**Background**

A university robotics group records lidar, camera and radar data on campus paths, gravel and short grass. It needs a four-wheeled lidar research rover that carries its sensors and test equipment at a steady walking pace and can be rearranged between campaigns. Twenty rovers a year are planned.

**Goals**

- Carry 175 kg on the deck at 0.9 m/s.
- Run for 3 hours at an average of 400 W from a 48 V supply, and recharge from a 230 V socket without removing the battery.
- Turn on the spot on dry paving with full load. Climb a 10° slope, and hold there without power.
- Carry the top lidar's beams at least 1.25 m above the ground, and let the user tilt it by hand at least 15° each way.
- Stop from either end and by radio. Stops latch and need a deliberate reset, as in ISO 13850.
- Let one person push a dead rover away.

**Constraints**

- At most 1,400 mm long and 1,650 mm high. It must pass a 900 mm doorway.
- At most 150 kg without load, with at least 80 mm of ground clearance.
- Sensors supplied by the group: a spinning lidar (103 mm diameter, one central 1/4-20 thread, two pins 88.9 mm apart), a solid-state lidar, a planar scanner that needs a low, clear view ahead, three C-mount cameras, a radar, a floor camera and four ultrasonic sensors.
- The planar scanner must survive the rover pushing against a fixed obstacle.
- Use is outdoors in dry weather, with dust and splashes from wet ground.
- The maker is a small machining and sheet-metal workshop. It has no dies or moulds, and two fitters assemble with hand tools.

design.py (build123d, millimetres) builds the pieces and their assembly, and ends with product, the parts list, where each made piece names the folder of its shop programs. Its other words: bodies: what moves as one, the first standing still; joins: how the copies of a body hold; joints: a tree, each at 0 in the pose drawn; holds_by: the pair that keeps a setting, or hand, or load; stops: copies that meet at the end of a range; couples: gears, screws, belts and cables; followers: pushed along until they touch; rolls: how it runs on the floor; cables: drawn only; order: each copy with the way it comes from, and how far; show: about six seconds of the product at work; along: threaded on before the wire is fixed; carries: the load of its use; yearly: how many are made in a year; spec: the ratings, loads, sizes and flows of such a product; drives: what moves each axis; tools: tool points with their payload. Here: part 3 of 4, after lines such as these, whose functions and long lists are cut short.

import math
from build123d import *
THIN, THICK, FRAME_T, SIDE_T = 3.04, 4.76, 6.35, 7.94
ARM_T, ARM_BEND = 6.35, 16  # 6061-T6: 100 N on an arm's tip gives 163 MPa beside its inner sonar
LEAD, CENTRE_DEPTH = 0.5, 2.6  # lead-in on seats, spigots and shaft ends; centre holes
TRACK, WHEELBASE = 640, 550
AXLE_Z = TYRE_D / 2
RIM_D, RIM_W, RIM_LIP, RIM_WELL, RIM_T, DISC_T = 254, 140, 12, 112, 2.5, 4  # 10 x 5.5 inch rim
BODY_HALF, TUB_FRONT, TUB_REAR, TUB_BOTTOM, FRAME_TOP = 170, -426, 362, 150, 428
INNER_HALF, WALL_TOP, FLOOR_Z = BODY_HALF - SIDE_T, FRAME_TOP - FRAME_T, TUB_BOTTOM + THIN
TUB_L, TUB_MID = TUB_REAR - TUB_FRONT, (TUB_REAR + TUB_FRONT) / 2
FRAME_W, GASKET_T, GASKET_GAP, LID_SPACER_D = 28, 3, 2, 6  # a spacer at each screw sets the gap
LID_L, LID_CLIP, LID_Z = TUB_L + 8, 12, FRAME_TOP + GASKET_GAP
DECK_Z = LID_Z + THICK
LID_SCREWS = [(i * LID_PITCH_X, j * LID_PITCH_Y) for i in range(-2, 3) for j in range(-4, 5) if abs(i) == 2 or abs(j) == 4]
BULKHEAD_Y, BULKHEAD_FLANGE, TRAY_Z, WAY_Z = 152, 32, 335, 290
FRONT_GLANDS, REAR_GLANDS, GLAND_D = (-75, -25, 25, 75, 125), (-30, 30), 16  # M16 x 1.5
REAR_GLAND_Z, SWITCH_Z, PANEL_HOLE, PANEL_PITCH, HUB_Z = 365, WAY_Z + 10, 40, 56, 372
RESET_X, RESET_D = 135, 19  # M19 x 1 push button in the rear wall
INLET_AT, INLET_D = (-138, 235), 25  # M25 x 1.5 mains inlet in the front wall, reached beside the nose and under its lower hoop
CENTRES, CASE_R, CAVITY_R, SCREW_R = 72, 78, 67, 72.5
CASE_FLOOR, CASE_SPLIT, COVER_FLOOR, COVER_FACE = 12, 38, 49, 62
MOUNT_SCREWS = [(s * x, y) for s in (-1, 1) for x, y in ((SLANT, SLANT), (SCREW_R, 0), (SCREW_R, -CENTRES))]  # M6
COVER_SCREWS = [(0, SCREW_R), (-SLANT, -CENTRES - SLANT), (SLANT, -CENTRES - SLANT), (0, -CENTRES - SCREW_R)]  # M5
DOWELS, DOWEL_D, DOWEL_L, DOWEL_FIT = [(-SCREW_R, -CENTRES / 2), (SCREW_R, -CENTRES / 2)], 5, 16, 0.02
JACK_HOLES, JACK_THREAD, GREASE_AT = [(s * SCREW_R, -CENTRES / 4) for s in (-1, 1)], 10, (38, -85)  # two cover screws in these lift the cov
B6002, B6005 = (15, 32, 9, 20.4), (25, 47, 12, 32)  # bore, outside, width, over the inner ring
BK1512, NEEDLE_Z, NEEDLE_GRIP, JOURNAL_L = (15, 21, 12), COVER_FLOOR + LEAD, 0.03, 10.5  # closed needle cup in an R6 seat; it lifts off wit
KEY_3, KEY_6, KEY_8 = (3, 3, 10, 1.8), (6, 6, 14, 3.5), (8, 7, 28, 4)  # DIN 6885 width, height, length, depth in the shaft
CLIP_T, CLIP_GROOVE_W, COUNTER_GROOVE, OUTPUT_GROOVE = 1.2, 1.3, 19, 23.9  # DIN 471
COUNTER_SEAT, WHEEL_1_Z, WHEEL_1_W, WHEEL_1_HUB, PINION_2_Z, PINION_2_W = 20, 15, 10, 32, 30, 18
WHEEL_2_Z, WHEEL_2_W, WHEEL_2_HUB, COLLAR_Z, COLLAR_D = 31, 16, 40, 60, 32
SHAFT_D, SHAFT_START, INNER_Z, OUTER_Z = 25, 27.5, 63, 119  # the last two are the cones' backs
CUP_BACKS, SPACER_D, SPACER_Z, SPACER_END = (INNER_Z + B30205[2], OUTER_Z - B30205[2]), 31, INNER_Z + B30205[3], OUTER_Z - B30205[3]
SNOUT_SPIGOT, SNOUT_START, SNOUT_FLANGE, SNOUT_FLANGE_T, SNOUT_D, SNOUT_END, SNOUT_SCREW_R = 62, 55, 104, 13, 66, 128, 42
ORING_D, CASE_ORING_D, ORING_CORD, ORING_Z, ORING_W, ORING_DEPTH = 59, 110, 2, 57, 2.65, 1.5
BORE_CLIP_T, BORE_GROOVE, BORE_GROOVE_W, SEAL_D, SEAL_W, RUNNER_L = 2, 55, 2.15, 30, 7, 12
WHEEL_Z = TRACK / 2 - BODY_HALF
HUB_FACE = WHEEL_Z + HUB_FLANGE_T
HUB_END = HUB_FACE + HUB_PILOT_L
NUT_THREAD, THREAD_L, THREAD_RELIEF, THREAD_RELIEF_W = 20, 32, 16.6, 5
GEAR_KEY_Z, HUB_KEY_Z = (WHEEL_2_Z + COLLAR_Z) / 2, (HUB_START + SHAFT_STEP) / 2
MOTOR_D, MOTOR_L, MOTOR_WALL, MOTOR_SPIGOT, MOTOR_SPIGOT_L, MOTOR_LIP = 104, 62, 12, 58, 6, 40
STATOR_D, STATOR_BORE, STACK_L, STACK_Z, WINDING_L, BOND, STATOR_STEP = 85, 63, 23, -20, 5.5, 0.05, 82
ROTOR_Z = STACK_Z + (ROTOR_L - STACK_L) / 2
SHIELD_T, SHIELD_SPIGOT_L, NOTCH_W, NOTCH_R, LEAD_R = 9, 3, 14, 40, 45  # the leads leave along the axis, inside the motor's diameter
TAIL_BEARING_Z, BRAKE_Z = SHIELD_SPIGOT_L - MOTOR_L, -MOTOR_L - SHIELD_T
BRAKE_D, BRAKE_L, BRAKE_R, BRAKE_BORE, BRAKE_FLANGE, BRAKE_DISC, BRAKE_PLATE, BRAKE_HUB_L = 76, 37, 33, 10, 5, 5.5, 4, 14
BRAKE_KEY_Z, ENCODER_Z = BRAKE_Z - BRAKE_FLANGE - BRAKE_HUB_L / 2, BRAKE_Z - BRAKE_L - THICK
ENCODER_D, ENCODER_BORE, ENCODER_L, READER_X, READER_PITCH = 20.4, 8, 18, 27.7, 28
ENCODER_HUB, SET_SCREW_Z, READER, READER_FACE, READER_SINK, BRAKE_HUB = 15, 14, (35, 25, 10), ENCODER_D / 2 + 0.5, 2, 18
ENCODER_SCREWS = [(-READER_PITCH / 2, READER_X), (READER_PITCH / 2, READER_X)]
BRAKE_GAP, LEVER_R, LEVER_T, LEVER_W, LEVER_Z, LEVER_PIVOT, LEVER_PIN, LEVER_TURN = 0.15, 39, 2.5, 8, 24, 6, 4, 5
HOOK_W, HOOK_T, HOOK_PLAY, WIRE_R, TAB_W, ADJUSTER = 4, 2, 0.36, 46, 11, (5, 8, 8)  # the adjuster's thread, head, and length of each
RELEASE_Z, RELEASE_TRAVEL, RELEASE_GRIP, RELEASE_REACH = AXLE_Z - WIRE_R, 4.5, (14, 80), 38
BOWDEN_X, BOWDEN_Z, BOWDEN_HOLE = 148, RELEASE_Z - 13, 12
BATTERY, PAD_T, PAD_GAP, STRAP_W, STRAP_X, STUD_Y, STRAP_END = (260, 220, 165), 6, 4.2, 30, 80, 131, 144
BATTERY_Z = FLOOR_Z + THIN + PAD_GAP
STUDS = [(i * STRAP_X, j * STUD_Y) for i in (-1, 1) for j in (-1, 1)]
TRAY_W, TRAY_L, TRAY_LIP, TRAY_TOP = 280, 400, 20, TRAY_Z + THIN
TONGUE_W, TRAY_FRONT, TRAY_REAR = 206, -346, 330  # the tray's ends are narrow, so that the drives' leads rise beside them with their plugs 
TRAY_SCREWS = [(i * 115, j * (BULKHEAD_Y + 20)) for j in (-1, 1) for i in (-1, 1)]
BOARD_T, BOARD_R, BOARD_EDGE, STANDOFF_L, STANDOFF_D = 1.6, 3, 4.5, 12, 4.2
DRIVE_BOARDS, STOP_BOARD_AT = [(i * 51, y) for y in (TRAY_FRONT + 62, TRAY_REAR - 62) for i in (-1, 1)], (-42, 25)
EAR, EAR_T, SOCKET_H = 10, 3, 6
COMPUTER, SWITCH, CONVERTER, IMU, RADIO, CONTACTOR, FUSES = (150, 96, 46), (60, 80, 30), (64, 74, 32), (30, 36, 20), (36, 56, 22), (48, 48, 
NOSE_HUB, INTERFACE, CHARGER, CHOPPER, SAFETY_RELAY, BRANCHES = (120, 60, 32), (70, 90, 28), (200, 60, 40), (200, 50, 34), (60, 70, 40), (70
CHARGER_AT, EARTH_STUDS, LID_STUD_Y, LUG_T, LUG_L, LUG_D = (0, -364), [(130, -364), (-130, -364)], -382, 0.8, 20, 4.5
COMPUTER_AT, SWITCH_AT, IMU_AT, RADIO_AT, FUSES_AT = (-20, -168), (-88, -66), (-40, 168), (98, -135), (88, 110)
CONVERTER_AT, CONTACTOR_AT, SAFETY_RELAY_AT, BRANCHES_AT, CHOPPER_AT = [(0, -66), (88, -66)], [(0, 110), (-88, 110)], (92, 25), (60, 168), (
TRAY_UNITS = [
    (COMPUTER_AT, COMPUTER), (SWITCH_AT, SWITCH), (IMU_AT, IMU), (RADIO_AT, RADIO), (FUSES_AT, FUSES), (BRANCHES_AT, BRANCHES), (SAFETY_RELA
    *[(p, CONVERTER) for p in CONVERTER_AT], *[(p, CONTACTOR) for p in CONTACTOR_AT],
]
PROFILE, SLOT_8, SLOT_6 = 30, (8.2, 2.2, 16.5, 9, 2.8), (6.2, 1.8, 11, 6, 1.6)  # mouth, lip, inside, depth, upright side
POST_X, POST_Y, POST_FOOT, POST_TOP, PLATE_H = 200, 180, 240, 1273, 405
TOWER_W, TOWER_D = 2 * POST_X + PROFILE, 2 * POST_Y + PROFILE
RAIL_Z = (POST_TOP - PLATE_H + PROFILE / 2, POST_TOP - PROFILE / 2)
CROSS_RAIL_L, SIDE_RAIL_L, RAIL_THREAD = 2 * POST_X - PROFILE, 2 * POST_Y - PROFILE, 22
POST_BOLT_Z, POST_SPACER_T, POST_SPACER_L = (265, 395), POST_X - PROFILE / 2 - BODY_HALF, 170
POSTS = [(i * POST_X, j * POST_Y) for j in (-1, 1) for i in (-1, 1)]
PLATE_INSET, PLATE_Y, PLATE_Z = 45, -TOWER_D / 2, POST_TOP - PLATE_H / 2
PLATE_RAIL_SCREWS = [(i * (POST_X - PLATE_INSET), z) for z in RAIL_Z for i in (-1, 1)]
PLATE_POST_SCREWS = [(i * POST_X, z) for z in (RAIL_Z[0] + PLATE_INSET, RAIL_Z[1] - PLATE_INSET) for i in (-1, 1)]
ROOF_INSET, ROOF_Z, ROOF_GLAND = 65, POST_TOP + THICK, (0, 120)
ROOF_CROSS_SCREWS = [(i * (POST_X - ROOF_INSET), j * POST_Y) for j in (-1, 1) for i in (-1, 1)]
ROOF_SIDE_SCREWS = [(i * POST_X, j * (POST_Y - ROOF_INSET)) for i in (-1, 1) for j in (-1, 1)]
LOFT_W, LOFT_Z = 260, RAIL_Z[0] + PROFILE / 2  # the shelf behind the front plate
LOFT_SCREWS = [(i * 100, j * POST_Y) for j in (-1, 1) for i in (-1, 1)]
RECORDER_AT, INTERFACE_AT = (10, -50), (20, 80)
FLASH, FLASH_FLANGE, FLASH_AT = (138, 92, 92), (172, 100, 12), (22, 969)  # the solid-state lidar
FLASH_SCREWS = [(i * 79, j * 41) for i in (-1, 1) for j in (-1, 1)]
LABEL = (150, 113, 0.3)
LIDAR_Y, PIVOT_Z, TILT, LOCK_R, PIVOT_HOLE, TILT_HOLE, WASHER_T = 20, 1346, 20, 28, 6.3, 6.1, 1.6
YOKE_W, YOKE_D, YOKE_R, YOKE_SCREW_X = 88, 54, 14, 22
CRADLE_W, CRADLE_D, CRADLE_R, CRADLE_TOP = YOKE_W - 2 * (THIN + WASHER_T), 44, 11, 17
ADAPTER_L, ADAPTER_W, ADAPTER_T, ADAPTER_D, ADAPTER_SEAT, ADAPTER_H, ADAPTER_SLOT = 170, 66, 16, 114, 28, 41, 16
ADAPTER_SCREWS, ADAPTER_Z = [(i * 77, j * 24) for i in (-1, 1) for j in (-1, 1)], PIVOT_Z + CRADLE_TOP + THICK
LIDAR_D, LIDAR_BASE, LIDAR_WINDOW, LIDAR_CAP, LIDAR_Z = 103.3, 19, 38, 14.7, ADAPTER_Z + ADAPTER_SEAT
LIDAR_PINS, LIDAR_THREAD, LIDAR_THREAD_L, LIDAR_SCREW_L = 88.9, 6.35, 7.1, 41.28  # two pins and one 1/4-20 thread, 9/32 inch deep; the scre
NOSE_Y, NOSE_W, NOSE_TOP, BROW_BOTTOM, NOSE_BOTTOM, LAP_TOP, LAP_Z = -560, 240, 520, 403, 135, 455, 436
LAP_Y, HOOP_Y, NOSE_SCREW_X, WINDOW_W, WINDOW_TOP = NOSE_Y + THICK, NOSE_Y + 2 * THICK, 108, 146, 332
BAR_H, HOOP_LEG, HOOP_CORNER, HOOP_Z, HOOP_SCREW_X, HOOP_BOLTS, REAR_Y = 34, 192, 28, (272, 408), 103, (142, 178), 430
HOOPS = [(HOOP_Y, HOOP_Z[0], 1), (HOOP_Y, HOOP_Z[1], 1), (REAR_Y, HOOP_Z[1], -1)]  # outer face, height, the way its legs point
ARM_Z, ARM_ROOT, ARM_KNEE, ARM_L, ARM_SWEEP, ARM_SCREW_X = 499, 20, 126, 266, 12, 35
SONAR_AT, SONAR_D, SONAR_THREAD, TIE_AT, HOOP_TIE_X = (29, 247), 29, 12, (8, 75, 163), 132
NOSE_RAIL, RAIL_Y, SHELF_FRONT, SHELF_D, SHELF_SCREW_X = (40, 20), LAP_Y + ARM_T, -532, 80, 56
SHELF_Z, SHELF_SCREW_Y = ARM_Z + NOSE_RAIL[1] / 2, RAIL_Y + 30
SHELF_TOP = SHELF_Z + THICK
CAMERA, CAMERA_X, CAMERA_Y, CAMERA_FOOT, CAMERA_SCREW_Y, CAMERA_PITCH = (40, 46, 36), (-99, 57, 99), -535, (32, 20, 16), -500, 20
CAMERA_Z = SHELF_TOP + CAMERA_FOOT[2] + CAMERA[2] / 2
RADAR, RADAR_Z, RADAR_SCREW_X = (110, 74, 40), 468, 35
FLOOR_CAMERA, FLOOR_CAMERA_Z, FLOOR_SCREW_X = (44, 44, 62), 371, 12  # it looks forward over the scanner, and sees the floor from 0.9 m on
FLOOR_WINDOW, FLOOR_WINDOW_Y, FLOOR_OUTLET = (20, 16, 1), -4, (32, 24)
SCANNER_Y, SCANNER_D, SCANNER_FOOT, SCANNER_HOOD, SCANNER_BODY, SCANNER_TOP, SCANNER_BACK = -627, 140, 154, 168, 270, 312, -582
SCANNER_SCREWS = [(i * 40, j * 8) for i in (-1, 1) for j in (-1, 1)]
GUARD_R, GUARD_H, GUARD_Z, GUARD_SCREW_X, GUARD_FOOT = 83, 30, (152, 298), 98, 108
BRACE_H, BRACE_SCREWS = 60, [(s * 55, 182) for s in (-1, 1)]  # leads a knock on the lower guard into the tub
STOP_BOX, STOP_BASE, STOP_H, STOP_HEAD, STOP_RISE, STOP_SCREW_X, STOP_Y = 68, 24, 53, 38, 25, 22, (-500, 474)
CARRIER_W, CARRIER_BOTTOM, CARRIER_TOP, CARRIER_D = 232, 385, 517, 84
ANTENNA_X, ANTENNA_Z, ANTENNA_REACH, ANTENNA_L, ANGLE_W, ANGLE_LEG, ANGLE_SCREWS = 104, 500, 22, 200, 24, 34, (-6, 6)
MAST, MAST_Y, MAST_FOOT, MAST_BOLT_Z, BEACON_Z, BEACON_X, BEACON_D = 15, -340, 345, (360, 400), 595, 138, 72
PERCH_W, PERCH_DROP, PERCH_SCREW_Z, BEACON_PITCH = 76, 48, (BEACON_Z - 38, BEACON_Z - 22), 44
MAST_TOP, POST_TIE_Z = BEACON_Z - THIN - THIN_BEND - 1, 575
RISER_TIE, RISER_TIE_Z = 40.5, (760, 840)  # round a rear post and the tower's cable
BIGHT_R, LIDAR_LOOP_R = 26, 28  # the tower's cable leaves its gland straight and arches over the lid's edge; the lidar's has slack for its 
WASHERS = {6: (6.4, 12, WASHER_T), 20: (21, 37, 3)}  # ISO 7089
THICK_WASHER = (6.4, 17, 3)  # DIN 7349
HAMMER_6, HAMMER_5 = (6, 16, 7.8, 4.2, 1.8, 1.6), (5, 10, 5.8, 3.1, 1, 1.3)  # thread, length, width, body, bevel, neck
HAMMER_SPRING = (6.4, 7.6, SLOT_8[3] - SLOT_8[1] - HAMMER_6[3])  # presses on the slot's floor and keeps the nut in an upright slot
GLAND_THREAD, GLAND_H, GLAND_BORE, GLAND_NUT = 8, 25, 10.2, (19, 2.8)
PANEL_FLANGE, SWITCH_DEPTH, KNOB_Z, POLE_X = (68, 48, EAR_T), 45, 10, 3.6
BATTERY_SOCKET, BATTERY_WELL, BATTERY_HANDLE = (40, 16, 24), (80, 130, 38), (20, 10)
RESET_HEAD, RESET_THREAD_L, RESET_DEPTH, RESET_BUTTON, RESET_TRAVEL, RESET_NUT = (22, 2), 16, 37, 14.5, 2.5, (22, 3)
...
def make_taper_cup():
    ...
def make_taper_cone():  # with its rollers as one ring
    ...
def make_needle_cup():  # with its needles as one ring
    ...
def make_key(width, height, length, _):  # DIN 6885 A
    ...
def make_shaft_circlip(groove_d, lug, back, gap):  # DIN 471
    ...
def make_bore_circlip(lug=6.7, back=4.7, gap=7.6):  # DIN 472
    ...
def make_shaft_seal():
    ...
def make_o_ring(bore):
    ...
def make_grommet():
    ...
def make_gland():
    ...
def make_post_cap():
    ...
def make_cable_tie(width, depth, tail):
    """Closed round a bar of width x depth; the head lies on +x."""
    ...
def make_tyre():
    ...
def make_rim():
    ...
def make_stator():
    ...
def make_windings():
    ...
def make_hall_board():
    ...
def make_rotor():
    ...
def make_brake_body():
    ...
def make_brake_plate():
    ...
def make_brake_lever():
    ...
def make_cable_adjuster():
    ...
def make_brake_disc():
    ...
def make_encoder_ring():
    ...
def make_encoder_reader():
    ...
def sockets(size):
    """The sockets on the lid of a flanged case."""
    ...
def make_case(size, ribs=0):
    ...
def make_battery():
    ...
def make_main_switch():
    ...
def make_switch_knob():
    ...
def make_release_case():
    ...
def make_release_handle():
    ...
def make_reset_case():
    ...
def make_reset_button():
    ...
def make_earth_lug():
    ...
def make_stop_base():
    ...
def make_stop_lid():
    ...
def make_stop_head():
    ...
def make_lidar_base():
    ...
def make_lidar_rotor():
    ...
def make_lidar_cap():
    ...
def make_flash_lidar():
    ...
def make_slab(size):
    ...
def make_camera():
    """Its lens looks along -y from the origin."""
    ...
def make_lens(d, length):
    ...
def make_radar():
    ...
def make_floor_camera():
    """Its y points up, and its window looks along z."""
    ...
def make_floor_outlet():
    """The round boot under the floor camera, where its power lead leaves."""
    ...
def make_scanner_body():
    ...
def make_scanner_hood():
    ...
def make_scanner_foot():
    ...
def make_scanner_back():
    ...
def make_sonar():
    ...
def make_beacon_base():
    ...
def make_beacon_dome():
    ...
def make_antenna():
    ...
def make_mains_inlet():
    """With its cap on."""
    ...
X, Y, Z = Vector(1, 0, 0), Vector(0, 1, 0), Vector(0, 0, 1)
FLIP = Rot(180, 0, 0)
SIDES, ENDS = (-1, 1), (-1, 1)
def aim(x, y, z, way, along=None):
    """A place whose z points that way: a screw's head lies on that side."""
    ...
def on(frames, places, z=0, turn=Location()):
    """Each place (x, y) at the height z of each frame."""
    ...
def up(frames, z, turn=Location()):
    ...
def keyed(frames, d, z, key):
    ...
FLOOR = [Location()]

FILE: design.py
WHEEL_NAMES = ("front right", "front left", "rear right", "rear left")
CORNERS = [(s, e) for e in ENDS for s in SIDES]
DRIVES = [aim(s * BODY_HALF, e * WHEELBASE / 2, AXLE_Z, X * s, Y * s) for s, e in CORNERS]
AXLES, COUNTERS = (on(DRIVES, [(0, y)], 0, Rot(0, 0, 90)) for y in (0, -CENTRES))  # what turns has a tooth and its key on top
BRAKES, STATORS, ENCODERS = up(DRIVES, BRAKE_Z, FLIP), up(DRIVES, STACK_Z, FLIP), up(DRIVES, ENCODER_Z - LEAD, FLIP)
FRONT_WALL, REAR_WALL = [facing_front(TUB_FRONT).location], [aim(0, TUB_REAR, 0, Y, -X)]
GLANDS = on(FRONT_WALL, [(x, WAY_Z) for x in FRONT_GLANDS]) + on(REAR_WALL, [(-x, REAR_GLAND_Z) for x in REAR_GLANDS])
SWITCH_PLACE, RELEASE_PLACE, RESET_PLACE = on(REAR_WALL, [(0, SWITCH_Z), (0, RELEASE_Z), (-RESET_X, REAR_GLAND_Z)])
CUPS = [place for frame in DRIVES for place in (frame * Pos(0, 0, CUP_BACKS[0]) * FLIP, frame * Pos(0, 0, CUP_BACKS[1]))]
HUB_PLACE = FRONT_WALL[0] * Pos(0, HUB_Z)
EARTH_LUGS = [*on(FLOOR, EARTH_STUDS, FLOOR_Z), Pos(0, LID_STUD_Y, LID_Z) * FLIP]
BOARD_Z = TRAY_Z + STANDOFF_L
BOARD_PLACES = [Pos(x, y, BOARD_Z) * Rot(0, 0, 0 if x > 0 else 180) for x, y in DRIVE_BOARDS]
CROSS_RAILS = [aim(0, e * POST_Y, z, X) for z in RAIL_Z for e in ENDS]
SIDE_RAILS = [aim(s * POST_X, 0, z, Y) for z in RAIL_Z for s in SIDES]
PLATE_FACE = [facing_front(PLATE_Y).location]
FLASH_PLACE = PLATE_FACE[0] * Pos(*FLASH_AT, THIN)
TOWER_NUTS = [  # hammer nuts, with their x along the slot
    *on(FLOOR, LOFT_SCREWS, LOFT_Z - SLOT_8[1]),
    *on(PLATE_FACE, PLATE_RAIL_SCREWS, -SLOT_8[1]),
    *on(PLATE_FACE, PLATE_POST_SCREWS, -SLOT_8[1], Rot(0, 0, 90)),
    *on(FLOOR, ROOF_CROSS_SCREWS, POST_TOP - SLOT_8[1]),
    *on(FLOOR, ROOF_SIDE_SCREWS, POST_TOP - SLOT_8[1], Rot(0, 0, 90)),
]
PIVOT, YOKE_SCREWS = [Pos(0, LIDAR_Y, PIVOT_Z)], [(s * YOKE_SCREW_X, 0) for s in SIDES]
TILT_SCREWS = [aim(s * YOKE_W / 2, LIDAR_Y, z, X * s) for s in SIDES for z in (PIVOT_Z, PIVOT_Z - LOCK_R)]
LIDAR = Pos(0, LIDAR_Y, LIDAR_Z)
HOOP_PLACES = [Pos(0, y, z) * Rot(0, 0, 90 - 90 * way) for y, z, way in HOOPS]
ARMS = [Pos(0, LAP_Y, ARM_Z) * Rot(0, 90 - 90 * s, 0) for s in SIDES]
SONARS = [arm * along_arm(d).offset(ARM_T / 2).location for arm in ARMS for d in SONAR_AT]
NOSE_FACE, LAP_FACE, HOOP_FACE = ([facing_front(y).location] for y in (NOSE_Y, LAP_Y, HOOP_Y))
SHELF_SCREWS = [(s * SHELF_SCREW_X, SHELF_SCREW_Y) for s in SIDES]
NOSE_NUTS = on([facing_front(RAIL_Y).location], [(s * x, ARM_Z) for s in SIDES for x in (ARM_SCREW_X, NOSE_SCREW_X)], -SLOT_6[1]) + on(FLOOR, SHELF_SCREWS, SHELF_Z - SLOT_6[1])
CAMERAS = [Pos(x, CAMERA_Y, CAMERA_Z) for x in CAMERA_X]
FLOOR_CAMERA_PLACE, OUTLET_PLACE = LAP_FACE[0] * Pos(0, FLOOR_CAMERA_Z), Pos(0, LAP_Y - FLOOR_CAMERA[1] / 2, FLOOR_CAMERA_Z - FLOOR_CAMERA[2] / 2) * FLIP
STOPS = [Pos(0, STOP_Y[0], SHELF_TOP), Pos(0, STOP_Y[1], CARRIER_TOP) * Rot(0, 0, 180)]
SCANNER, BEACON = Pos(0, SCANNER_Y), Pos(BEACON_X, MAST_Y, BEACON_Z)
BAR_TIES = [arm * along_arm(d).location * aim(0, 0, -TIE_GAP / 2, X, Y * -s) for arm, s in zip(ARMS, (1, -1)) for d in TIE_AT]
BAR_TIES += [aim(s * HOOP_TIE_X, HOOP_Y + (ARM_T + TIE_GAP) / 2, HOOP_Z[1], -X, Z) for s in SIDES]
INLET_PLACE = FRONT_WALL[0] * Pos(*INLET_AT)

if __name__ == "__main__":
    sizes = [(3, 6), (3, 12), (3, 25), (4, 8), (4, 10), (4, 12), (4, 16), (4, 20), (4, 50), (5, 10), (5, 12), (5, 16), (5, 20), (5, 25), (5, 35), (5, 80), (6, 8), (6, 10), (6, 12), (6, 16), (6, 20), (6, 25), (6, 55), (6, 70), (10, 25)]
    cap = {size: make_cap_screw(*size) for size in sizes}
    washer, gland, gland_nut = make_ring(*WASHERS[6]), make_gland(), make_nut(GLAND_D, *GLAND_NUT)
    clinch_nut, clinch_nut_5 = make_clinch_nut(4), make_clinch_nut(5)
    inner_6002, outer_6002 = make_bearing(*B6002)
    inner_6005, outer_6005 = make_bearing(*B6005)
    key_8, computer, converter, camera = make_key(*KEY_8), make_case(COMPUTER, 12), make_case(CONVERTER, 6), make_camera()

    def at(places, piece):
        return [place * piece for place in places]

    assembly = Compound(children=[
        make_floor_pan(),  # Floor pan-1
        *at([aim(x, 0, AXLE_Z, X) for x in (-BODY_HALF, INNER_HALF)], make_side_plate()),  # Side plate
        *at([Rot(0, 0, a) * Pos(0, BULKHEAD_Y) for a in (180, 0)], make_bulkhead()),  # Bulkhead
        *at([aim(s * BOWDEN_X, e * (BULKHEAD_Y + THIN), BOWDEN_Z, Y * e) for s, e in CORNERS], make_grommet()),  # Bulkhead grommet
        Pos(0, TUB_MID, WALL_TOP) * make_deck_frame(),  # Deck frame-1
        Pos(0, TUB_MID, FRAME_TOP) * make_lid_gasket(),  # Lid gasket-1
        Pos(0, TUB_MID, LID_Z) * make_deck_lid(),  # Deck lid-1
        *at(on([Pos(0, TUB_MID)], LID_SCREWS, FRAME_TOP), make_ring(3.2, LID_SPACER_D, GASKET_GAP)),  # Lid spacer
        *at(on([Pos(0, TUB_MID)], LID_SCREWS, DECK_Z), make_countersunk_screw(3, 12)),  # Lid screw
        *at([aim(-BODY_HALF, MAST_Y, z, -X) for z in MAST_BOLT_Z], cap[6, 8]),  # Blanking screw
        *at(GLANDS, gland),  # Tub gland
        *at(up(GLANDS, -THIN, FLIP), gland_nut),  # Tub gland nut
        *at(on(FRONT_WALL, HUB_SCREWS, -THIN, FLIP) + on(REAR_WALL, PANEL_SCREWS, -THIN, FLIP), clinch_nut),  # Wall nut
        SWITCH_PLACE * make_main_switch(),  # Main switch-1
        SWITCH_PLACE * make_switch_knob(),  # Switch knob-1
        RELEASE_PLACE * make_release_case(),  # Release case-1
        RELEASE_PLACE * make_release_handle(),  # Release handle-1
        *at(on(REAR_WALL, PANEL_SCREWS, EAR_T), cap[4, 10]),  # Panel screw
        RESET_PLACE * make_reset_case(),  # Reset switch-1
        RESET_PLACE * make_reset_button(),  # Reset button-1
        RESET_PLACE * Pos(0, 0, -THIN) * FLIP * make_nut(RESET_D, *RESET_NUT),  # Reset nut-1
        *at(on(FLOOR, UNIT_STUDS, TUB_BOTTOM), make_pin(4, 12)),  # Floor stud
        Pos(*CHARGER_AT, FLOOR_Z) * make_case(CHARGER, 16),  # Charger-1
        Pos(*CHOPPER_AT, FLOOR_Z) * make_case(CHOPPER, 16),  # Brake chopper-1
        *at(on(FLOOR, UNIT_STUDS, FLOOR_Z + EAR_T), make_lock_nut(4)),  # Floor nut

        *at(up(EARTH_LUGS[:2], -THIN) + up(EARTH_LUGS[2:], -THICK), make_pin(6, 20)),  # Earth stud
        *at(EARTH_LUGS, make_earth_lug()),  # Earth lug
        *at(up(EARTH_LUGS, LUG_T), make_lock_nut(6)),  # Earth nut
        HUB_PLACE * make_case(NOSE_HUB),  # Nose hub-1
        *at(on(FRONT_WALL, HUB_SCREWS, EAR_T), cap[4, 10]),  # Nose hub screw
        *at(on(FLOOR, STUDS, TUB_BOTTOM), make_pin(6, 20)),  # Battery stud
        Pos(0, 0, FLOOR_Z) * make_battery_tray(),  # Battery tray-1
        Pos(0, 0, FLOOR_Z + THIN) * make_battery_pad(),  # Battery pad-1
        Pos(0, 0, BATTERY_Z) * make_battery(),  # Battery-1
        *at([Pos(s * STRAP_X, 0, FLOOR_Z + THIN) for s in SIDES], make_battery_strap()),  # Battery strap
        *at(on(FLOOR, STUDS, FLOOR_Z + 2 * THIN), make_lock_nut(6)),  # Battery nut
        Pos(0, 0, TRAY_Z) * make_electronics_tray(),  # Electronics tray-1
        *at(on(FLOOR, TRAY_SCREWS, TRAY_TOP), cap[5, 10]),  # Tray screw
        *at(on(FLOOR, TRAY_SCREWS, TRAY_Z - THIN, FLIP), clinch_nut_5),  # Tray nut
        *at(on(FLOOR, STANDOFFS, TRAY_Z), make_ring(3, STANDOFF_D, STANDOFF_L)),  # Standoff
        *at(BOARD_PLACES, make_drive_board()),  # Drive board
        Pos(*STOP_BOARD_AT, BOARD_Z) * make_stop_board(),  # Stop board-1
        *at(on(FLOOR, STANDOFFS, BOARD_Z + BOARD_T), cap[3, 6]),  # Board screw
        Pos(*COMPUTER_AT, TRAY_TOP) * computer,  # Computer-1
        Pos(*SWITCH_AT, TRAY_TOP) * make_case(SWITCH),  # Network switch-1
        Pos(*IMU_AT, TRAY_TOP) * make_case(IMU),  # Inertial sensor-1
        Pos(*RADIO_AT, TRAY_TOP) * make_case(RADIO),  # Radio receiver-1
        Pos(*FUSES_AT, TRAY_TOP) * make_case(FUSES),  # Fuse block-1
        Pos(*BRANCHES_AT, TRAY_TOP) * make_case(BRANCHES),  # Branch fuses-1
        Pos(*SAFETY_RELAY_AT, TRAY_TOP) * make_case(SAFETY_RELAY),  # Safety relay-1
        Pos(*CONVERTER_AT[0], TRAY_TOP) * converter,  # Sensor converter-1
        Pos(*CONVERTER_AT[1], TRAY_TOP) * converter,  # Computer converter-1
        *at(on(FLOOR, CONTACTOR_AT, TRAY_TOP), make_case(CONTACTOR)),  # Contactor
        *at(on(FLOOR, UNIT_SCREWS, TRAY_TOP + EAR_T), cap[4, 10]),  # Unit screw
        *at(on(FLOOR, UNIT_SCREWS, TRAY_Z, FLIP), clinch_nut),  # Unit nut
        *at(DRIVES, make_gear_case()),  # Gear case
        *at(DRIVES, make_gear_cover()),  # Gear cover
        *at(on(DRIVES, DOWELS, CASE_SPLIT - DOWEL_L / 2), make_pin(DOWEL_D, DOWEL_L)),  # Dowel
        *at(on(DRIVES, COVER_SCREWS, COVER_FACE), cap[5, 35]),  # Cover screw
        *at(on(DRIVES, MOUNT_SCREWS, COVER_FACE), cap[6, 70]),  # Drive screw
        *at(on(DRIVES, [GREASE_AT], COVER_FACE), cap[6, 10]),  # Grease screw
        *at(DRIVES, make_motor_housing()),  # Motor housing
        *at(on(DRIVES, MOTOR_SCREWS, BRAKE_Z, FLIP), cap[5, 80]),  # Motor screw
        *at(STATORS, make_stator()),  # Stator
        *at(STATORS, make_windings()),  # Windings
        *at(STATORS, make_hall_board()),  # Hall board
        *at(up(DRIVES, ROTOR_Z, FLIP), make_rotor()),  # Rotor
        *at(AXLES, make_motor_shaft()),  # Motor shaft
        *at(up(DRIVES, -MOTOR_WALL), inner_6005),  # Motor bearing inner
        *at(up(DRIVES, -MOTOR_WALL), outer_6005),  # Motor bearing outer
        *at(up(DRIVES, TAIL_BEARING_Z - B6002[2]), inner_6002),  # Tail bearing inner
        *at(up(DRIVES, TAIL_BEARING_Z - B6002[2]), outer_6002),  # Tail bearing outer
        *at(DRIVES, make_motor_shield()),  # Motor shield
        *at(on(DRIVES, SHIELD_SCREWS, BRAKE_Z, FLIP), cap[4, 16]),  # Shield screw
        *at(BRAKES, make_brake_body()),  # Brake body
        *at(up(BRAKES, BRAKE_FLANGE + BRAKE_DISC), make_brake_plate()),  # Brake plate
        *at(BRAKES, make_brake_lever()),  # Brake lever
        *at(up(AXLES, BRAKE_Z - BRAKE_FLANGE, FLIP), make_brake_disc()),  # Brake disc
        *at(keyed(AXLES, BRAKE_BORE, BRAKE_KEY_Z, KEY_3), make_key(*KEY_3)),  # Brake key
        *at(up(DRIVES, ENCODER_Z), make_encoder_plate()),  # Encoder plate
        *at(on(DRIVES, BRAKE_SCREWS, ENCODER_Z, FLIP), cap[4, 50]),  # Brake screw
        *at(on(DRIVES, [(0, -WIRE_R)], ENCODER_Z, FLIP), make_cable_adjuster()),  # Cable adjuster
        *at(ENCODERS, make_encoder_ring()),  # Encoder ring
        *at([frame * aim(ENCODER_BORE / 2 + 4, 0, SET_SCREW_Z, X) for frame in ENCODERS], make_set_screw()),  # Encoder set screw
        *at(up(DRIVES, ENCODER_Z, FLIP), make_encoder_reader()),  # Encoder reader
        *at(on(DRIVES, ENCODER_SCREWS, ENCODER_Z - READER[2] + READER_SINK, FLIP), cap[3, 12]),  # Reader screw
        *at(COUNTERS, make_countershaft()),  # Countershaft
        *at(COUNTERS, make_counter_wheel()),  # Counter gear
        *at(keyed(COUNTERS, COUNTER_SEAT, (WHEEL_1_Z + PINION_2_Z) / 2, KEY_6), make_key(*KEY_6)),  # Counter key
        *at(up(COUNTERS, WHEEL_1_Z - CLIP_T), make_shaft_circlip(COUNTER_GROOVE, 4, 2.6, 3.6)),  # Counter circlip
        *at(up(COUNTERS, CASE_FLOOR - B6002[2]), inner_6002),  # Counter bearing inner
        *at(up(COUNTERS, CASE_FLOOR - B6002[2]), outer_6002),  # Counter bearing outer
        *at(up(COUNTERS, NEEDLE_Z), make_needle_cup()),  # Needle bearing
        *at(AXLES, make_wheel_shaft()),  # Wheel shaft
        *at(AXLES, make_output_wheel()),  # Output gear
        *at(keyed(AXLES, SHAFT_D, GEAR_KEY_Z, KEY_8), key_8),  # Gear key
        *at(up(DRIVES, WHEEL_2_Z - CLIP_T), make_shaft_circlip(OUTPUT_GROOVE, 4.4, 3, 4.2)),  # Output circlip
        *at(DRIVES, make_bearing_spacer()),  # Bearing spacer
        *at(DRIVES, make_bearing_housing()),  # Bearing housing
        *at(up(DRIVES, ORING_Z + ORING_W / 2), make_o_ring(ORING_D)),  # Housing O-ring
        *at(up(DRIVES, ORING_DEPTH - ORING_CORD / 2), make_o_ring(CASE_ORING_D)),  # Case O-ring
        *at(on(DRIVES, SNOUT_SCREWS, COVER_FACE + SNOUT_FLANGE_T), cap[6, 20]),  # Housing screw
        *at(CUPS, make_taper_cone()),  # Wheel bearing inner
        *at(CUPS, make_taper_cup()),  # Wheel bearing outer
        *at(up(CUPS, -BORE_CLIP_T), make_bore_circlip()),  # Bore circlip
        *at(up(DRIVES, OUTER_Z), make_ring(SHAFT_D, SEAL_D, RUNNER_L)),  # Seal runner
        *at(up(DRIVES, SNOUT_END - 1 - SEAL_W), make_shaft_seal()),  # Shaft seal
        *at(AXLES, make_hub()),  # Hub
        *at(keyed(AXLES, SHAFT_D, HUB_KEY_Z, KEY_8), key_8),  # Hub key
        *at(up(DRIVES, HUB_END), make_ring(*WASHERS[20])),  # Hub washer
        *at(up(DRIVES, HUB_END + WASHERS[20][2]), make_lock_nut(NUT_THREAD)),  # Hub nut
        *at(on(DRIVES, WHEEL_STUDS, WHEEL_Z, FLIP), cap[10, 25]),  # Wheel stud
        *at(up(DRIVES, WHEEL_Z), make_rim()),  # Rim
        *at(up(DRIVES, WHEEL_Z), make_tyre()),  # Tyre
        *at(on(DRIVES, WHEEL_STUDS, HUB_FACE + DISC_T), make_nut(10, 15, 10, (21.8, 2))),  # Wheel nut
        *at(on(FLOOR, POSTS, POST_FOOT), make_post()),  # Post
        *at(on(FLOOR, POSTS, POST_FOOT), make_post_cap()),  # Post cap
        *at([Pos(s * (BODY_HALF + POST_SPACER_T / 2), e * POST_Y, sum(POST_BOLT_Z) / 2) for s, e in CORNERS], make_post_spacer()),  # Post spacer
        *at([aim(s * TOWER_W / 2, e * POST_Y, z, X * s) for s, e in CORNERS for z in POST_BOLT_Z], make_ring(*THICK_WASHER)),  # Post washer
        *at([aim(s * (TOWER_W / 2 + THICK_WASHER[2]), e * POST_Y, z, X * s) for s, e in CORNERS for z in POST_BOLT_Z], cap[6, 55]),  # Post screw
        *at(CROSS_RAILS, make_cross_rail()),  # Cross rail
        *at(SIDE_RAILS, make_side_rail()),  # Side rail
        *at([frame * turn * Pos(0, 0, length / 2 + SLOT_8[1]) for rails, length in ((CROSS_RAILS, CROSS_RAIL_L), (SIDE_RAILS, SIDE_RAIL_L)) for frame in rails for turn in (Location(), FLIP)], make_core_screw()),  # Core screw
        *at(TOWER_NUTS, make_hammer_nut(*HAMMER_6, HAMMER_SPRING)),  # Tower nut
        Pos(0, 0, LOFT_Z) * make_tower_shelf(),  # Tower shelf-1
        *at(on(FLOOR, LOFT_SCREWS, LOFT_Z + THIN), cap[6, 10]),  # Tower shelf screw
        Pos(*RECORDER_AT, LOFT_Z + THIN) * computer,  # Recorder-1
        Pos(*INTERFACE_AT, LOFT_Z + THIN) * make_case(INTERFACE),  # Lidar interface-1
        *at(on(FLOOR, LOFT_UNIT_SCREWS, LOFT_Z + THIN + EAR_T), cap[4, 10]),  # Tower unit screw
        *at(on(FLOOR, LOFT_UNIT_SCREWS, LOFT_Z, FLIP), clinch_nut),  # Tower unit nut
        PLATE_FACE[0] * Pos(0, PLATE_Z) * make_front_plate(),  # Front plate-1
        *at(on(PLATE_FACE, PLATE_RAIL_SCREWS + PLATE_POST_SCREWS, THIN), cap[6, 10]),  # Front plate screw
        PLATE_FACE[0] * Pos(0, POST_TOP - 2 - LABEL[1] / 2, THIN) * make_slab(LABEL),  # Label-1
        FLASH_PLACE * make_flash_lidar(),  # Solid-state lidar-1
        FLASH_PLACE * Pos(0, FLASH_WINDOW_Y, FLASH[2] - FLASH_WINDOW[2]) * make_slab(FLASH_WINDOW),  # Solid-state window-1
        *at(on([FLASH_PLACE], FLASH_SCREWS, FLASH_FLANGE[2]), cap[5, 25]),  # Solid-state screw
        *at(on([FLASH_PLACE], FLASH_SCREWS, -THIN, FLIP), make_lock_nut(5)),  # Solid-state nut
        Pos(0, 0, POST_TOP) * make_roof(),  # Roof-1
        *at(on(FLOOR, ROOF_CROSS_SCREWS + ROOF_SIDE_SCREWS, ROOF_Z), cap[6, 12]),  # Roof screw
        Pos(*ROOF_GLAND, ROOF_Z) * gland,  # Roof gland-1
        Pos(*ROOF_GLAND, POST_TOP) * FLIP * gland_nut,  # Roof gland nut-1
        PIVOT[0] * make_lidar_yoke(),  # Lidar yoke-1
        *at(on(PIVOT, YOKE_SCREWS, ROOF_Z + THIN - PIVOT_Z), cap[6, 16]),  # Yoke screw
        *at(on(PIVOT, YOKE_SCREWS, POST_TOP - PIVOT_Z, FLIP), make_lock_nut(6)),  # Yoke nut
        PIVOT[0] * make_lidar_cradle(),  # Lidar cradle-1
        *at(up(TILT_SCREWS, -THIN - WASHER_T), washer),  # Friction washer
        *at(TILT_SCREWS, washer),  # Tilt washer
        *at(up(TILT_SCREWS, WASHER_T), cap[6, 20]),  # Tilt screw
        *at(up(TILT_SCREWS, -2 * THIN - WASHER_T, FLIP), make_lock_nut(6)),  # Tilt nut
        PIVOT[0] * Pos(0, 0, CRADLE_TOP) * make_lidar_plate(),  # Lidar plate-1
        *at(on(PIVOT, YOKE_SCREWS, CRADLE_TOP - THIN, FLIP), cap[4, 8]),  # Cradle screw
        Pos(0, LIDAR_Y, ADAPTER_Z) * make_lidar_adapter(),  # Lidar adapter-1
        *at(on([Pos(0, LIDAR_Y)], ADAPTER_SCREWS, ADAPTER_Z + ADAPTER_T - 1), cap[4, 20]),  # Adapter screw
        PIVOT[0] * Pos(0, 0, CRADLE_TOP - THIN) * FLIP * make_cap_screw(LIDAR_THREAD, LIDAR_SCREW_L),  # Lidar screw-1
        LIDAR * make_lidar_base(),  # Lidar base-1
        LIDAR * Pos(0, 0, LIDAR_BASE) * make_lidar_rotor(),  # Lidar rotor-1
        LIDAR * Pos(0, 0, LIDAR_BASE) * make_ring(LIDAR_D - 7, LIDAR_D - 1, LIDAR_WINDOW),  # Lidar window-1
        LIDAR * Pos(0, 0, LIDAR_BASE + LIDAR_WINDOW) * make_lidar_cap(),  # Lidar cap-1
        *at(HOOP_PLACES, make_hoop()),  # Hoop
        *at([aim(s * (BODY_HALF + THICK), y, z, X * s) for s in SIDES for y, z in HOOP_SIDE_SCREWS], cap[6, 12]),  # Hoop screw
        *at([hoop * aim(s * HOOP_SCREW_X, THICK, 0, Y) for hoop in HOOP_PLACES for s in SIDES], washer),  # Carrier washer
        *at(on(LAP_FACE, CARRIER_SCREWS), make_countersunk_screw(6, 20)),  # Carrier screw
        *at([HOOP_PLACES[2] * aim(s * HOOP_SCREW_X, THICK + WASHER_T, 0, Y) for s in SIDES], cap[6, 20]),  # Carrier bolt
        *at(on(HOOP_FACE, CARRIER_SCREWS, -THICK - WASHER_T, FLIP) + [HOOP_PLACES[2] * aim(s * HOOP_SCREW_X, -THIN, 0, -Y) for s in SIDES], make_lock_nut(6)),  # Carrier nut
        HOOP_FACE[0] * make_nose_plate(),  # Nose plate-1
        LAP_FACE[0] * make_brow_plate(),  # Brow plate-1
        *at(on(NOSE_FACE, LAP_SCREWS), cap[5, 20]),  # Lap screw
        *at(on(HOOP_FACE, LAP_SCREWS, 0, FLIP), make_lock_nut(5)),  # Lap nut
        *at(ARMS, make_side_arm()),  # Side arm
        aim(0, RAIL_Y + NOSE_RAIL[0] / 2, ARM_Z, X) * make_nose_rail(),  # Nose rail-1
        *at(NOSE_NUTS, make_hammer_nut(*HAMMER_5)),  # Nose nut
        *at(on(NOSE_FACE, [(s * NOSE_SCREW_X, ARM_Z) for s in SIDES]), cap[5, 16]),  # Arm screw
        *at(on(NOSE_FACE, [(s * ARM_SCREW_X, ARM_Z) for s in SIDES]), make_countersunk_screw(5, 16)),  # Arm root screw
        Pos(0, SHELF_FRONT + SHELF_D / 2, SHELF_Z) * make_nose_shelf(),  # Nose shelf-1
        *at(on(FLOOR, SHELF_SCREWS, SHELF_TOP), make_countersunk_screw(5, 10)),  # Nose shelf screw
        *at([Pos(x, CAMERA_SCREW_Y, SHELF_TOP) for x in CAMERA_X], make_camera_foot()),  # Camera foot
        *at(CAMERAS[::2], camera),  # Stereo camera
        CAMERAS[1] * camera,  # Colour camera-1
        *at(up(CAMERAS[::2], 0, Rot(90, 0, 0)), make_lens(*LENSES[0])),  # Stereo lens
        CAMERAS[1] * Rot(90, 0, 0) * make_lens(*LENSES[1]),  # Colour lens-1
        *at(on(FLOOR, CAMERA_SCREWS, SHELF_Z, FLIP), cap[3, 25]),  # Camera screw
        NOSE_FACE[0] * Pos(0, RADAR_Z) * make_radar(),  # Radar-1
        *at(on(LAP_FACE, [(s * RADAR_SCREW_X, RADAR_Z) for s in SIDES], 0, FLIP), cap[5, 12]),  # Radar screw
        FLOOR_CAMERA_PLACE * make_floor_camera(),  # Floor camera-1
        FLOOR_CAMERA_PLACE * Pos(0, FLOOR_WINDOW_Y, FLOOR_CAMERA[1] - FLOOR_WINDOW[2]) * make_slab(FLOOR_WINDOW),  # Floor camera window-1
        OUTLET_PLACE * make_floor_outlet(),  # Floor camera outlet-1
        *at(on(HOOP_FACE, [(s * FLOOR_SCREW_X, FLOOR_CAMERA_Z) for s in SIDES], 0, FLIP), cap[5, 12]),  # Floor camera screw
        SCANNER * make_scanner_body(),  # Scanner body-1
        SCANNER * make_scanner_hood(),  # Scanner hood-1
        SCANNER * make_scanner_foot(),  # Scanner foot-1
        SCANNER * make_scanner_back(),  # Scanner back-1
        *at(on(HOOP_FACE, [(x, z + HOOP_Z[0]) for x, z in SCANNER_SCREWS], -THICK, FLIP), cap[5, 12]),  # Scanner screw
        *at([Pos(0, SCANNER_Y, z) for z in GUARD_Z], make_guard()),  # Guard
        *at(on(LAP_FACE, GUARD_SCREWS, THICK), cap[5, 25]),  # Guard screw
        *at(on(HOOP_FACE, GUARD_SCREWS[:2], -THICK, FLIP) + on(HOOP_FACE, GUARD_SCREWS[2:], 0, FLIP), make_lock_nut(5)),  # Guard nut
        make_nose_brace(),  # Nose brace-1
        *at(on(FRONT_WALL, BRACE_SCREWS, THICK), cap[5, 12]),  # Brace screw
        *at(on(FRONT_WALL, BRACE_SCREWS, -THIN, FLIP), clinch_nut_5),  # Brace nut
        *at(SONARS, make_sonar()),  # Sonar
        *at(up(SONARS, -ARM_T, FLIP), make_nut(SONAR_THREAD, *SONAR_NUT)),  # Sonar nut
        *at(BAR_TIES, make_cable_tie(BAR_H, ARM_T + TIE_GAP, 5)),  # Bar tie
        Pos(POST_X, -POST_Y, POST_TIE_Z) * FLIP * make_cable_tie(PROFILE, PROFILE, TIE_TAIL),  # Post tie-1
        *at([Pos((TOWER_W - RISER_TIE) / 2, (TOWER_D - RISER_TIE) / 2, z) * Rot(0, 0, 180) for z in RISER_TIE_Z], make_cable_tie(RISER_TIE, RISER_TIE, 5)),  # Riser tie
        *at(STOPS, make_stop_base()),  # Stop base
        *at(STOPS, make_stop_lid()),  # Stop lid
        *at(STOPS, make_stop_head()),  # Stop button
        *at([stop * aim(0, STOP_BOX / 2, STOP_ENTRY_Z, Y) for stop in STOPS], gland),  # Stop gland
        *at([stop * Pos(s * STOP_SCREW_X, 0, -t) * FLIP for stop, t in zip(STOPS, (THICK, THIN)) for s in SIDES], cap[4, 10]),  # Stop screw
        Pos(0, REAR_Y) * make_rear_carrier(),  # Rear carrier-1
        Pos(ANTENNA_X, REAR_Y, ANTENNA_Z) * make_antenna_angle(),  # Antenna angle-1
        *at([aim(ANTENNA_X + x, REAR_Y - THIN, ANTENNA_Z - ANGLE_LEG + 8, -Y) for x in ANGLE_SCREWS], cap[4, 12]),  # Angle screw
        *at([aim(ANTENNA_X + x, REAR_Y + THIN, ANTENNA_Z - ANGLE_LEG + 8, Y) for x in ANGLE_SCREWS], make_lock_nut(4)),  # Angle nut
        Pos(ANTENNA_X, REAR_Y - ANTENNA_REACH, ANTENNA_Z) * make_antenna(),  # Antenna-1
        Pos(ANTENNA_X, REAR_Y - ANTENNA_REACH, ANTENNA_Z - THIN) * FLIP * make_nut(ANTENNA_STUD, 13, 4),  # Antenna nut-1
        Pos(BODY_HALF + MAST / 2, MAST_Y, MAST_FOOT) * make_beacon_mast(),  # Beacon mast-1
        *at([aim(BODY_HALF + MAST, MAST_Y, z, X) for z in MAST_BOLT_Z], cap[6, 25]),  # Mast screw
        BEACON * make_beacon_bracket(),  # Beacon bracket-1
        *at([aim(BODY_HALF + MAST + THIN, MAST_Y, z, X) for z in PERCH_SCREW_Z], cap[5, 16]),  # Bracket screw
        BEACON * make_beacon_base(),  # Beacon base-1
        BEACON * make_beacon_dome(),  # Beacon dome-1
        *at(on([BEACON], [(0, s * BEACON_PITCH / 2) for s in SIDES], -THIN, FLIP), cap[4, 10]),  # Beacon screw
        INLET_PLACE * make_mains_inlet(),  # Mains inlet-1
        INLET_PLACE * Pos(0, 0, -THIN) * FLIP * make_nut(INLET_D, *INLET_NUT),  # Inlet nut-1
    ])


def spot(place, x=0, y=0, z=0):
    return [round(v, 2) for v in (place * Pos(x, y, z)).position]


def way_of(place, way=Z):
    return [round(v, 4) for v in (place * Pos(way)).position - place.position]


def cable(d, finish, *corners, radius=None, ends=("chassis", "chassis")):
    """A cable through its corners, each of them rounded; a fourth number is a corner's own radius."""
    radii = [p[3] if len(p) > 3 else radius or 4 * d for p in corners[1:-1]]
    corners, through = [Vector(*p[:3]) for p in corners], []
    runs = [b - a for a, b in zip(corners, corners[1:])]
    slopes = [0, *[math.tan(math.radians(a.get_angle(b)) / 2) for a, b in zip(runs, runs[1:])], 0]
    bends = [min(radii[k], *[runs[j].length / (slopes[j] + slopes[j + 1]) for j in (k, k + 1)]) for k in range(len(runs) - 1)]
    cuts = [r * slope for r, slope in zip([0, *bends, 0], slopes)]
    for k, run in enumerate(runs):
        way = run.normalized()
        for point in (corners[k] + way * cuts[k], corners[k + 1] - way * cuts[k + 1]):
            if not through or (point - through[-1][0]).length > 2:
                through.append((point, way))
    bodies = [ends[0]] * 2 + [ends[1]] * len(through)
    return {"d": d, "finish": finish, "through": [[body, [round(v, 2) for v in p], [round(v, 3) for v in w]] for body, (p, w) in zip(bodies, through)]}


def bowden(lever, *corners):
    """A release cable, from a brake's lever to the handle."""
    line = cable(4, "black rubber", *corners, radius=24)
    line["through"][0][0], line["through"][-1][0] = lever, "brake release"
    return line


def lifted(point, z):
    return [point[0], point[1], z]


def hop(d, finish, start, end, z):
    """From one upright socket to another, across at the height z."""
    return cable(d, finish, start, lifted(start, z), lifted(end, z), end)


def ports(place, size):
    return [spot(place, x, y, size[2] + SOCKET_H) for x, y in sockets(size)]

def harness():
    black, red, green, grey = "black rubber", "red rubber", "#5f9a3a rubber", "dark grey rubber"
    computer, switch, imu, radio, fuses, branches, relay, sensor_rail, computer_rail, first, second = (ports(Pos(*p, TRAY_TOP), size) for p, size in TRAY_UNITS)
    hub, recorder, interface = ports(HUB_PLACE, NOSE_HUB), ports(Pos(*RECORDER_AT, LOFT_Z + THIN), COMPUTER), ports(Pos(*INTERFACE_AT, LOFT_Z + THIN), INTERFACE)
    stop = {name: spot(Pos(*STOP_BOARD_AT, BOARD_Z + BOARD_T), *p) for name, p in STOP_PLUGS.items()}
    drive = [{name: spot(place, *p, BOARD_T) for name, p in DRIVE_PLUGS.items()} for place in BOARD_PLACES]
    charger, chopper, earth = ports(Pos(*CHARGER_AT, FLOOR_Z), CHARGER), ports(Pos(*CHOPPER_AT, FLOOR_Z), CHOPPER)[0], "#9bb83a rubber"
    lugs, bends = ([spot(place, 0, -LUG_L - beyond, LUG_D / 2) for place in EARTH_LUGS] for beyond in (0, 18))
    low, middle, high, gap_x, bay_y = 402, 410, 418, (TRAY_W / 2 + INNER_HALF) / 2, TRAY_FRONT - 29
    poles_y, terminals_y, deck = BATTERY[1] / 2 + BATTERY_SOCKET[1], TUB_REAR - SWITCH_DEPTH, DECK_Z + 3.6
    outside, beside = TUB_FRONT - GLAND_H - BIGHT_R, TONGUE_W / 2 + 22
    reset, release, inlet = spot(RESET_PLACE, 0, 0, -RESET_DEPTH), spot(RELEASE_PLACE, 0, (PANEL_HOLE - 1) / 2, -20), spot(INLET_PLACE, 0, 0, -INLET_DEPTH)

    def through_front(port, gland, z):
        x = FRONT_GLANDS[gland]
        return port, lifted(port, z), (x, bay_y, z), (x, bay_y, WAY_Z), (x, outside, WAY_Z)

    def through_rear(port, gland, z):
        x = REAR_GLANDS[gland]
        return port, lifted(port, z), (x, 205, z), (x, 300, REAR_GLAND_Z + 32), (x, 335, REAR_GLAND_Z), (x, TUB_REAR + GLAND_H + 17, REAR_GLAND_Z)

    def from_hub(k, reach):
        return hub[k], (hub[k][0], hub[k][1] - reach, hub[k][2])

    lines = [
        cable(7, red, (-POLE_X, poles_y, WAY_Z), (-POLE_X, 200, WAY_Z), (-9, 260, SWITCH_Z), (-9, terminals_y, SWITCH_Z)),
        cable(7, red, (9, terminals_y, SWITCH_Z), (9, 260, SWITCH_Z), (40, 210, 312), (gap_x, 210, 312), (gap_x, 210, 414), lifted(fuses[0], 414), fuses[0]),
        cable(7, black, (POLE_X, poles_y, WAY_Z), (POLE_X, 200, WAY_Z), (gap_x, 200, WAY_Z), (gap_x, 200, 405), lifted(fuses[1], 405), fuses[1]),
        cable(6, black, charger[1], lifted(charger[1], WAY_Z), (0, -230, WAY_Z), (0, -poles_y, WAY_Z)),
        hop(3, grey, charger[2], stop["charger"], middle),
        cable(3, earth, charger[3], lifted(charger[3], 225), lifted(bends[0], 225), bends[0], lugs[0]),
        cable(3, earth, lugs[2], bends[2], lifted(bends[2], 395), (0, TRAY_FRONT - 12, 360), (0, TRAY_FRONT - 12, 310), (-100, bends[2][1], 230), lifted(bends[1], 215), bends[1], lugs[1]),
        hop(7, red, fuses[2], first[0], high),
        hop(7, red, first[1], second[0], high),
        hop(7, red, second[1], fuses[3], high),
        *[hop(7, black, fuses[4 + k], drive[k]["power"], high) for k in range(4)],
        hop(5, black, fuses[8], sensor_rail[0], low),
        hop(5, black, fuses[9], computer_rail[0], low),
        cable(7, black, fuses[10], lifted(fuses[10], high), (-beside, 210, high), (-beside, 210, 300), (-40, chopper[1], 245), lifted(chopper, 245), chopper),
        hop(6, black, computer_rail[1], branches[0], low),
        hop(5, black, sensor_rail[1], branches[1], low),
        hop(4, black, branches[2], stop["supply"], low),
        hop(4, black, branches[3], computer[0], middle),
        hop(5, black, branches[4], switch[0], middle),
        hop(3, black, branches[5], radio[0], low),
        hop(5, green, computer[1], switch[1], middle),
        hop(4, grey, computer[2], imu[0], middle),
        hop(4, grey, computer[3], stop["computer"], middle),
        hop(4, grey, computer[4], drive[1]["bus in"], middle),
        *[hop(4, grey, drive[a]["bus out"], drive[b]["bus in"], middle) for a, b in ((1, 0), (0, 2), (2, 3))],
        hop(3, grey, radio[1], stop["radio"], low),
        hop(6, grey, relay[0], stop["relay inputs"], middle),
        hop(7, black, relay[1], stop["relay contacts"], high),
        hop(4, black, stop["contactor 1"], first[2], low),
        hop(4, black, stop["contactor 2"], second[2], low),
        hop(5, red, stop["precharge"], second[3], low),
        cable(3, grey, reset, (RESET_X, reset[1] - 15, reset[2]), (RESET_X, reset[1] - 15, middle), lifted(stop["reset"], middle), stop["reset"]),
        cable(3, grey, release, lifted(release, 245), (-beside, release[1], 260), (-beside, release[1], 380), (-beside, 310, middle), lifted(stop["release"], middle), stop["release"]),
    ]
    for k, (frame, (s, e), name) in enumerate(zip(DRIVES, CORNERS, WHEEL_NAMES)):
        boot, turn, riser, under = BRAKE_Z + LEAD, BRAKE_Z - 21, beside - BODY_HALF, TRAY_Z - AXLE_Z - 7.5
        brake, reader = BRAKE_Z - 0.6 * BRAKE_L, ENCODER_Z - READER[2] / 2
        for d, finish, corners, plug, z in (
            (6.5, black, [(-2.8, LEAD_R, boot), (-2.8, LEAD_R, turn), (-2.8, under, turn), (-2.8, under, riser)], drive[k]["motor"], 392),
            (3, grey, [(4.2, LEAD_R, boot), (4.2, LEAD_R, turn), (4.2, under, turn), (4.2, under, riser)], drive[k]["hall"], 384),
            (4, grey, [(0, READER_FACE + READER[1] + 4, reader), (0, under - 12, reader), (-16, under - 12, turn - 6), (-16, under - 12, riser)], drive[k]["encoder"], 376),
            (3, black, [(16, 34.5, brake), (16, under - 12, brake), (16, under - 12, riser)], stop[f"brake {k + 1}"], low),
        ):
            corners = [spot(frame, *p) for p in corners]
            lines.append(cable(d, finish, *corners, lifted(corners[-1], z), lifted(plug, z), plug))
        y, nipple = e * WHEELBASE / 2, spot(BRAKES[k], 0, WIRE_R, LEVER_Z + LEVER_W / 2)
        if e < 0:
            way = [(s * 25, y, RELEASE_Z), (s * 25, -205, BOWDEN_Z), (s * BOWDEN_X, -205, BOWDEN_Z), (s * BOWDEN_X, 245, BOWDEN_Z), (s * 4, 245, BOWDEN_Z), (s * 4, terminals_y, BOWDEN_Z)]
        else:
            way = [(s * 12, y, RELEASE_Z), (s * 12, terminals_y, RELEASE_Z)]
        lines.append(bowden(f"{name} brake lever", nipple, *way))
    for k, port, gland, d, finish in ((0, switch[2], 1, 5, green), (4, branches[6], 2, 5, black)):
        lines.append(cable(d, finish, *through_front(port, gland, middle)[:-1], (FRONT_GLANDS[gland], -500, WAY_Z), (hub[k][0], -500, hub[k][2]), hub[k]))
    front_stop, rear_stop = (spot(place, 0, STOP_BOX / 2 - GLAND_THREAD, STOP_ENTRY_Z) for place in STOPS)
    lines += [
        cable(5, black, *through_front(stop["front button"], 0, middle), (-100, outside, 460), (-30, -385, 475), (0, -395, front_stop[2]), front_stop),
        cable(5, black, *through_rear(stop["rear button"], 0, middle), (REAR_GLANDS[0], 400, 450), (0, 392, rear_stop[2]), rear_stop),
        cable(5, black, *through_rear(radio[2], 1, middle), (50, 400, 420), (ANTENNA_X, REAR_Y - ANTENNA_REACH, 445), (ANTENNA_X, REAR_Y - ANTENNA_REACH, ANTENNA_Z - ANTENNA_STUD_L)),
        cable(5, black, *through_front(stop["beacon"], 3, middle), (100, outside, deck + 8), (158, -375, deck + 4), (162, MAST_Y, 520), (BEACON_X, MAST_Y, 555), (BEACON_X, MAST_Y, BEACON_Z)),
        cable(7, black, inlet, (inlet[0], charger[0][1], inlet[2]), lifted(charger[0], inlet[2]), charger[0]),
        cable(7, black, *through_front(switch[3], 4, high)[:-1], (FRONT_GLANDS[4], outside, WAY_Z, BIGHT_R), (125, outside, deck + 6, BIGHT_R), (120, -330, deck), (78, -249, deck), (47, -118, deck), (78, -51, deck), (135, 46, deck), (179, 158, deck), (179, 158, 985), lifted(interface[3], 985), interface[3], radius=60),
        hop(5, green, interface[0], recorder[3], 980),
        hop(4, black, interface[4], recorder[4], 990),
        cable(6, black, spot(FLASH_PLACE, 0, 0, -FLASH_PLUG_L), (FLASH_AT[0], -120, FLASH_AT[1]), lifted(interface[1], 995), interface[1]),
        cable(6, black, spot(LIDAR, 0, LIDAR_D / 2 + 10, LIDAR_BASE / 2), spot(LIDAR, 0, 135, LIDAR_BASE / 2), (*ROOF_GLAND, ROOF_Z + 55), (*ROOF_GLAND, 1100), lifted(interface[2], 1000), interface[2], radius=LIDAR_LOOP_R, ends=("lidar head", "chassis")),
    ]
    for k, place in zip((10, 12, 13), CAMERAS):
        port = spot(place, 0, CAMERA[1] + SOCKET_H)
        lines.append(cable(5, black, *from_hub(k, 25), (port[0], -489, 470), (port[0], -425, 490), (port[0], -425, port[2]), port))
    plugs = [(x, SCANNER_PLUG_Y, SCANNER_TOP - 4 + SCANNER_PLUG_H) for x in SCANNER_PLUGS]
    radar = (-RADAR[0] / 2 - RADAR_PLUG[0] / 2, NOSE_Y - RADAR_PLUG[2] / 2 - 4, RADAR_Z - RADAR_PLUG[1] / 4)
    floor_camera = (-FLOOR_CAMERA[0] / 2 - SOCKET_H, LAP_Y - FLOOR_CAMERA[1] / 2, FLOOR_PLUG_Z)
    outlet = spot(OUTLET_PLACE, 0, -FLOOR_OUTLET[0] / 2, 16)
    lines += [
        cable(4, black, *from_hub(3, 28), (0, -525, outlet[2]), outlet),
        cable(5, green, *from_hub(1, 60), (-146, -524, 356), (-146, -577, 356), lifted(plugs[0], 362), plugs[0]),
        cable(5, green, *from_hub(5, 52), (-152, -516, 370), (-152, -580, 368), (-70, floor_camera[1], FLOOR_PLUG_Z), floor_camera),
        cable(5, black, *from_hub(2, 44), (-136, -508, 350), (-136, -569, 348), lifted(plugs[1], 350), plugs[1]),
        cable(5, black, *from_hub(6, 68), (-140, -532, 378), (-140, -572, 380), lifted(radar, 390), radar),
    ]
    for s, arm, inner, outer in zip(SIDES, ARMS, (7, 8), (11, 9)):
        behind = lambda d, back, rise=0: spot(arm * along_arm(d).location, 0, s * rise, -ARM_T / 2 - back)
        lines += [
            cable(3, black, *from_hub(inner, 36), (s * 130, -500, 440), behind(SONAR_AT[0], 14, -45), behind(SONAR_AT[0], 14, -SONAR_THREAD / 2)),
            cable(3, black, *from_hub(outer, 16), (s * 70, -520, 465), behind(-25, 13, -15), behind(2, 1.7, -15), behind(200, 1.7, -15), behind(220, 14), behind(SONAR_AT[1] - SONAR_THREAD / 2, 14)),
        ]
    return lines


def of(name, first=1, count=1):
    """The copies of the first-th set, of count each."""
    return [f"{name}-{(first - 1) * count + k + 1}" for k in range(count)]


def put(copies, way=None, travel=40, **more):
    return {"put": copies, **({"from": [round(v, 4) for v in way], "travel": travel} if way else {}), **more}


def group(name, way, travel, *steps):
    return [{"group": name, "steps": list(steps)}, put([f"@{name}"], way, travel)]


def hammered(name, places, first=1):
    """Hammer nuts drop into their slot and take a quarter turn."""
    return [put([f"{name}-{first + k}"], way_of(p), 15, turn={"at": spot(p), "axis": way_of(p), "angle": 90}) for k, p in enumerate(places)]
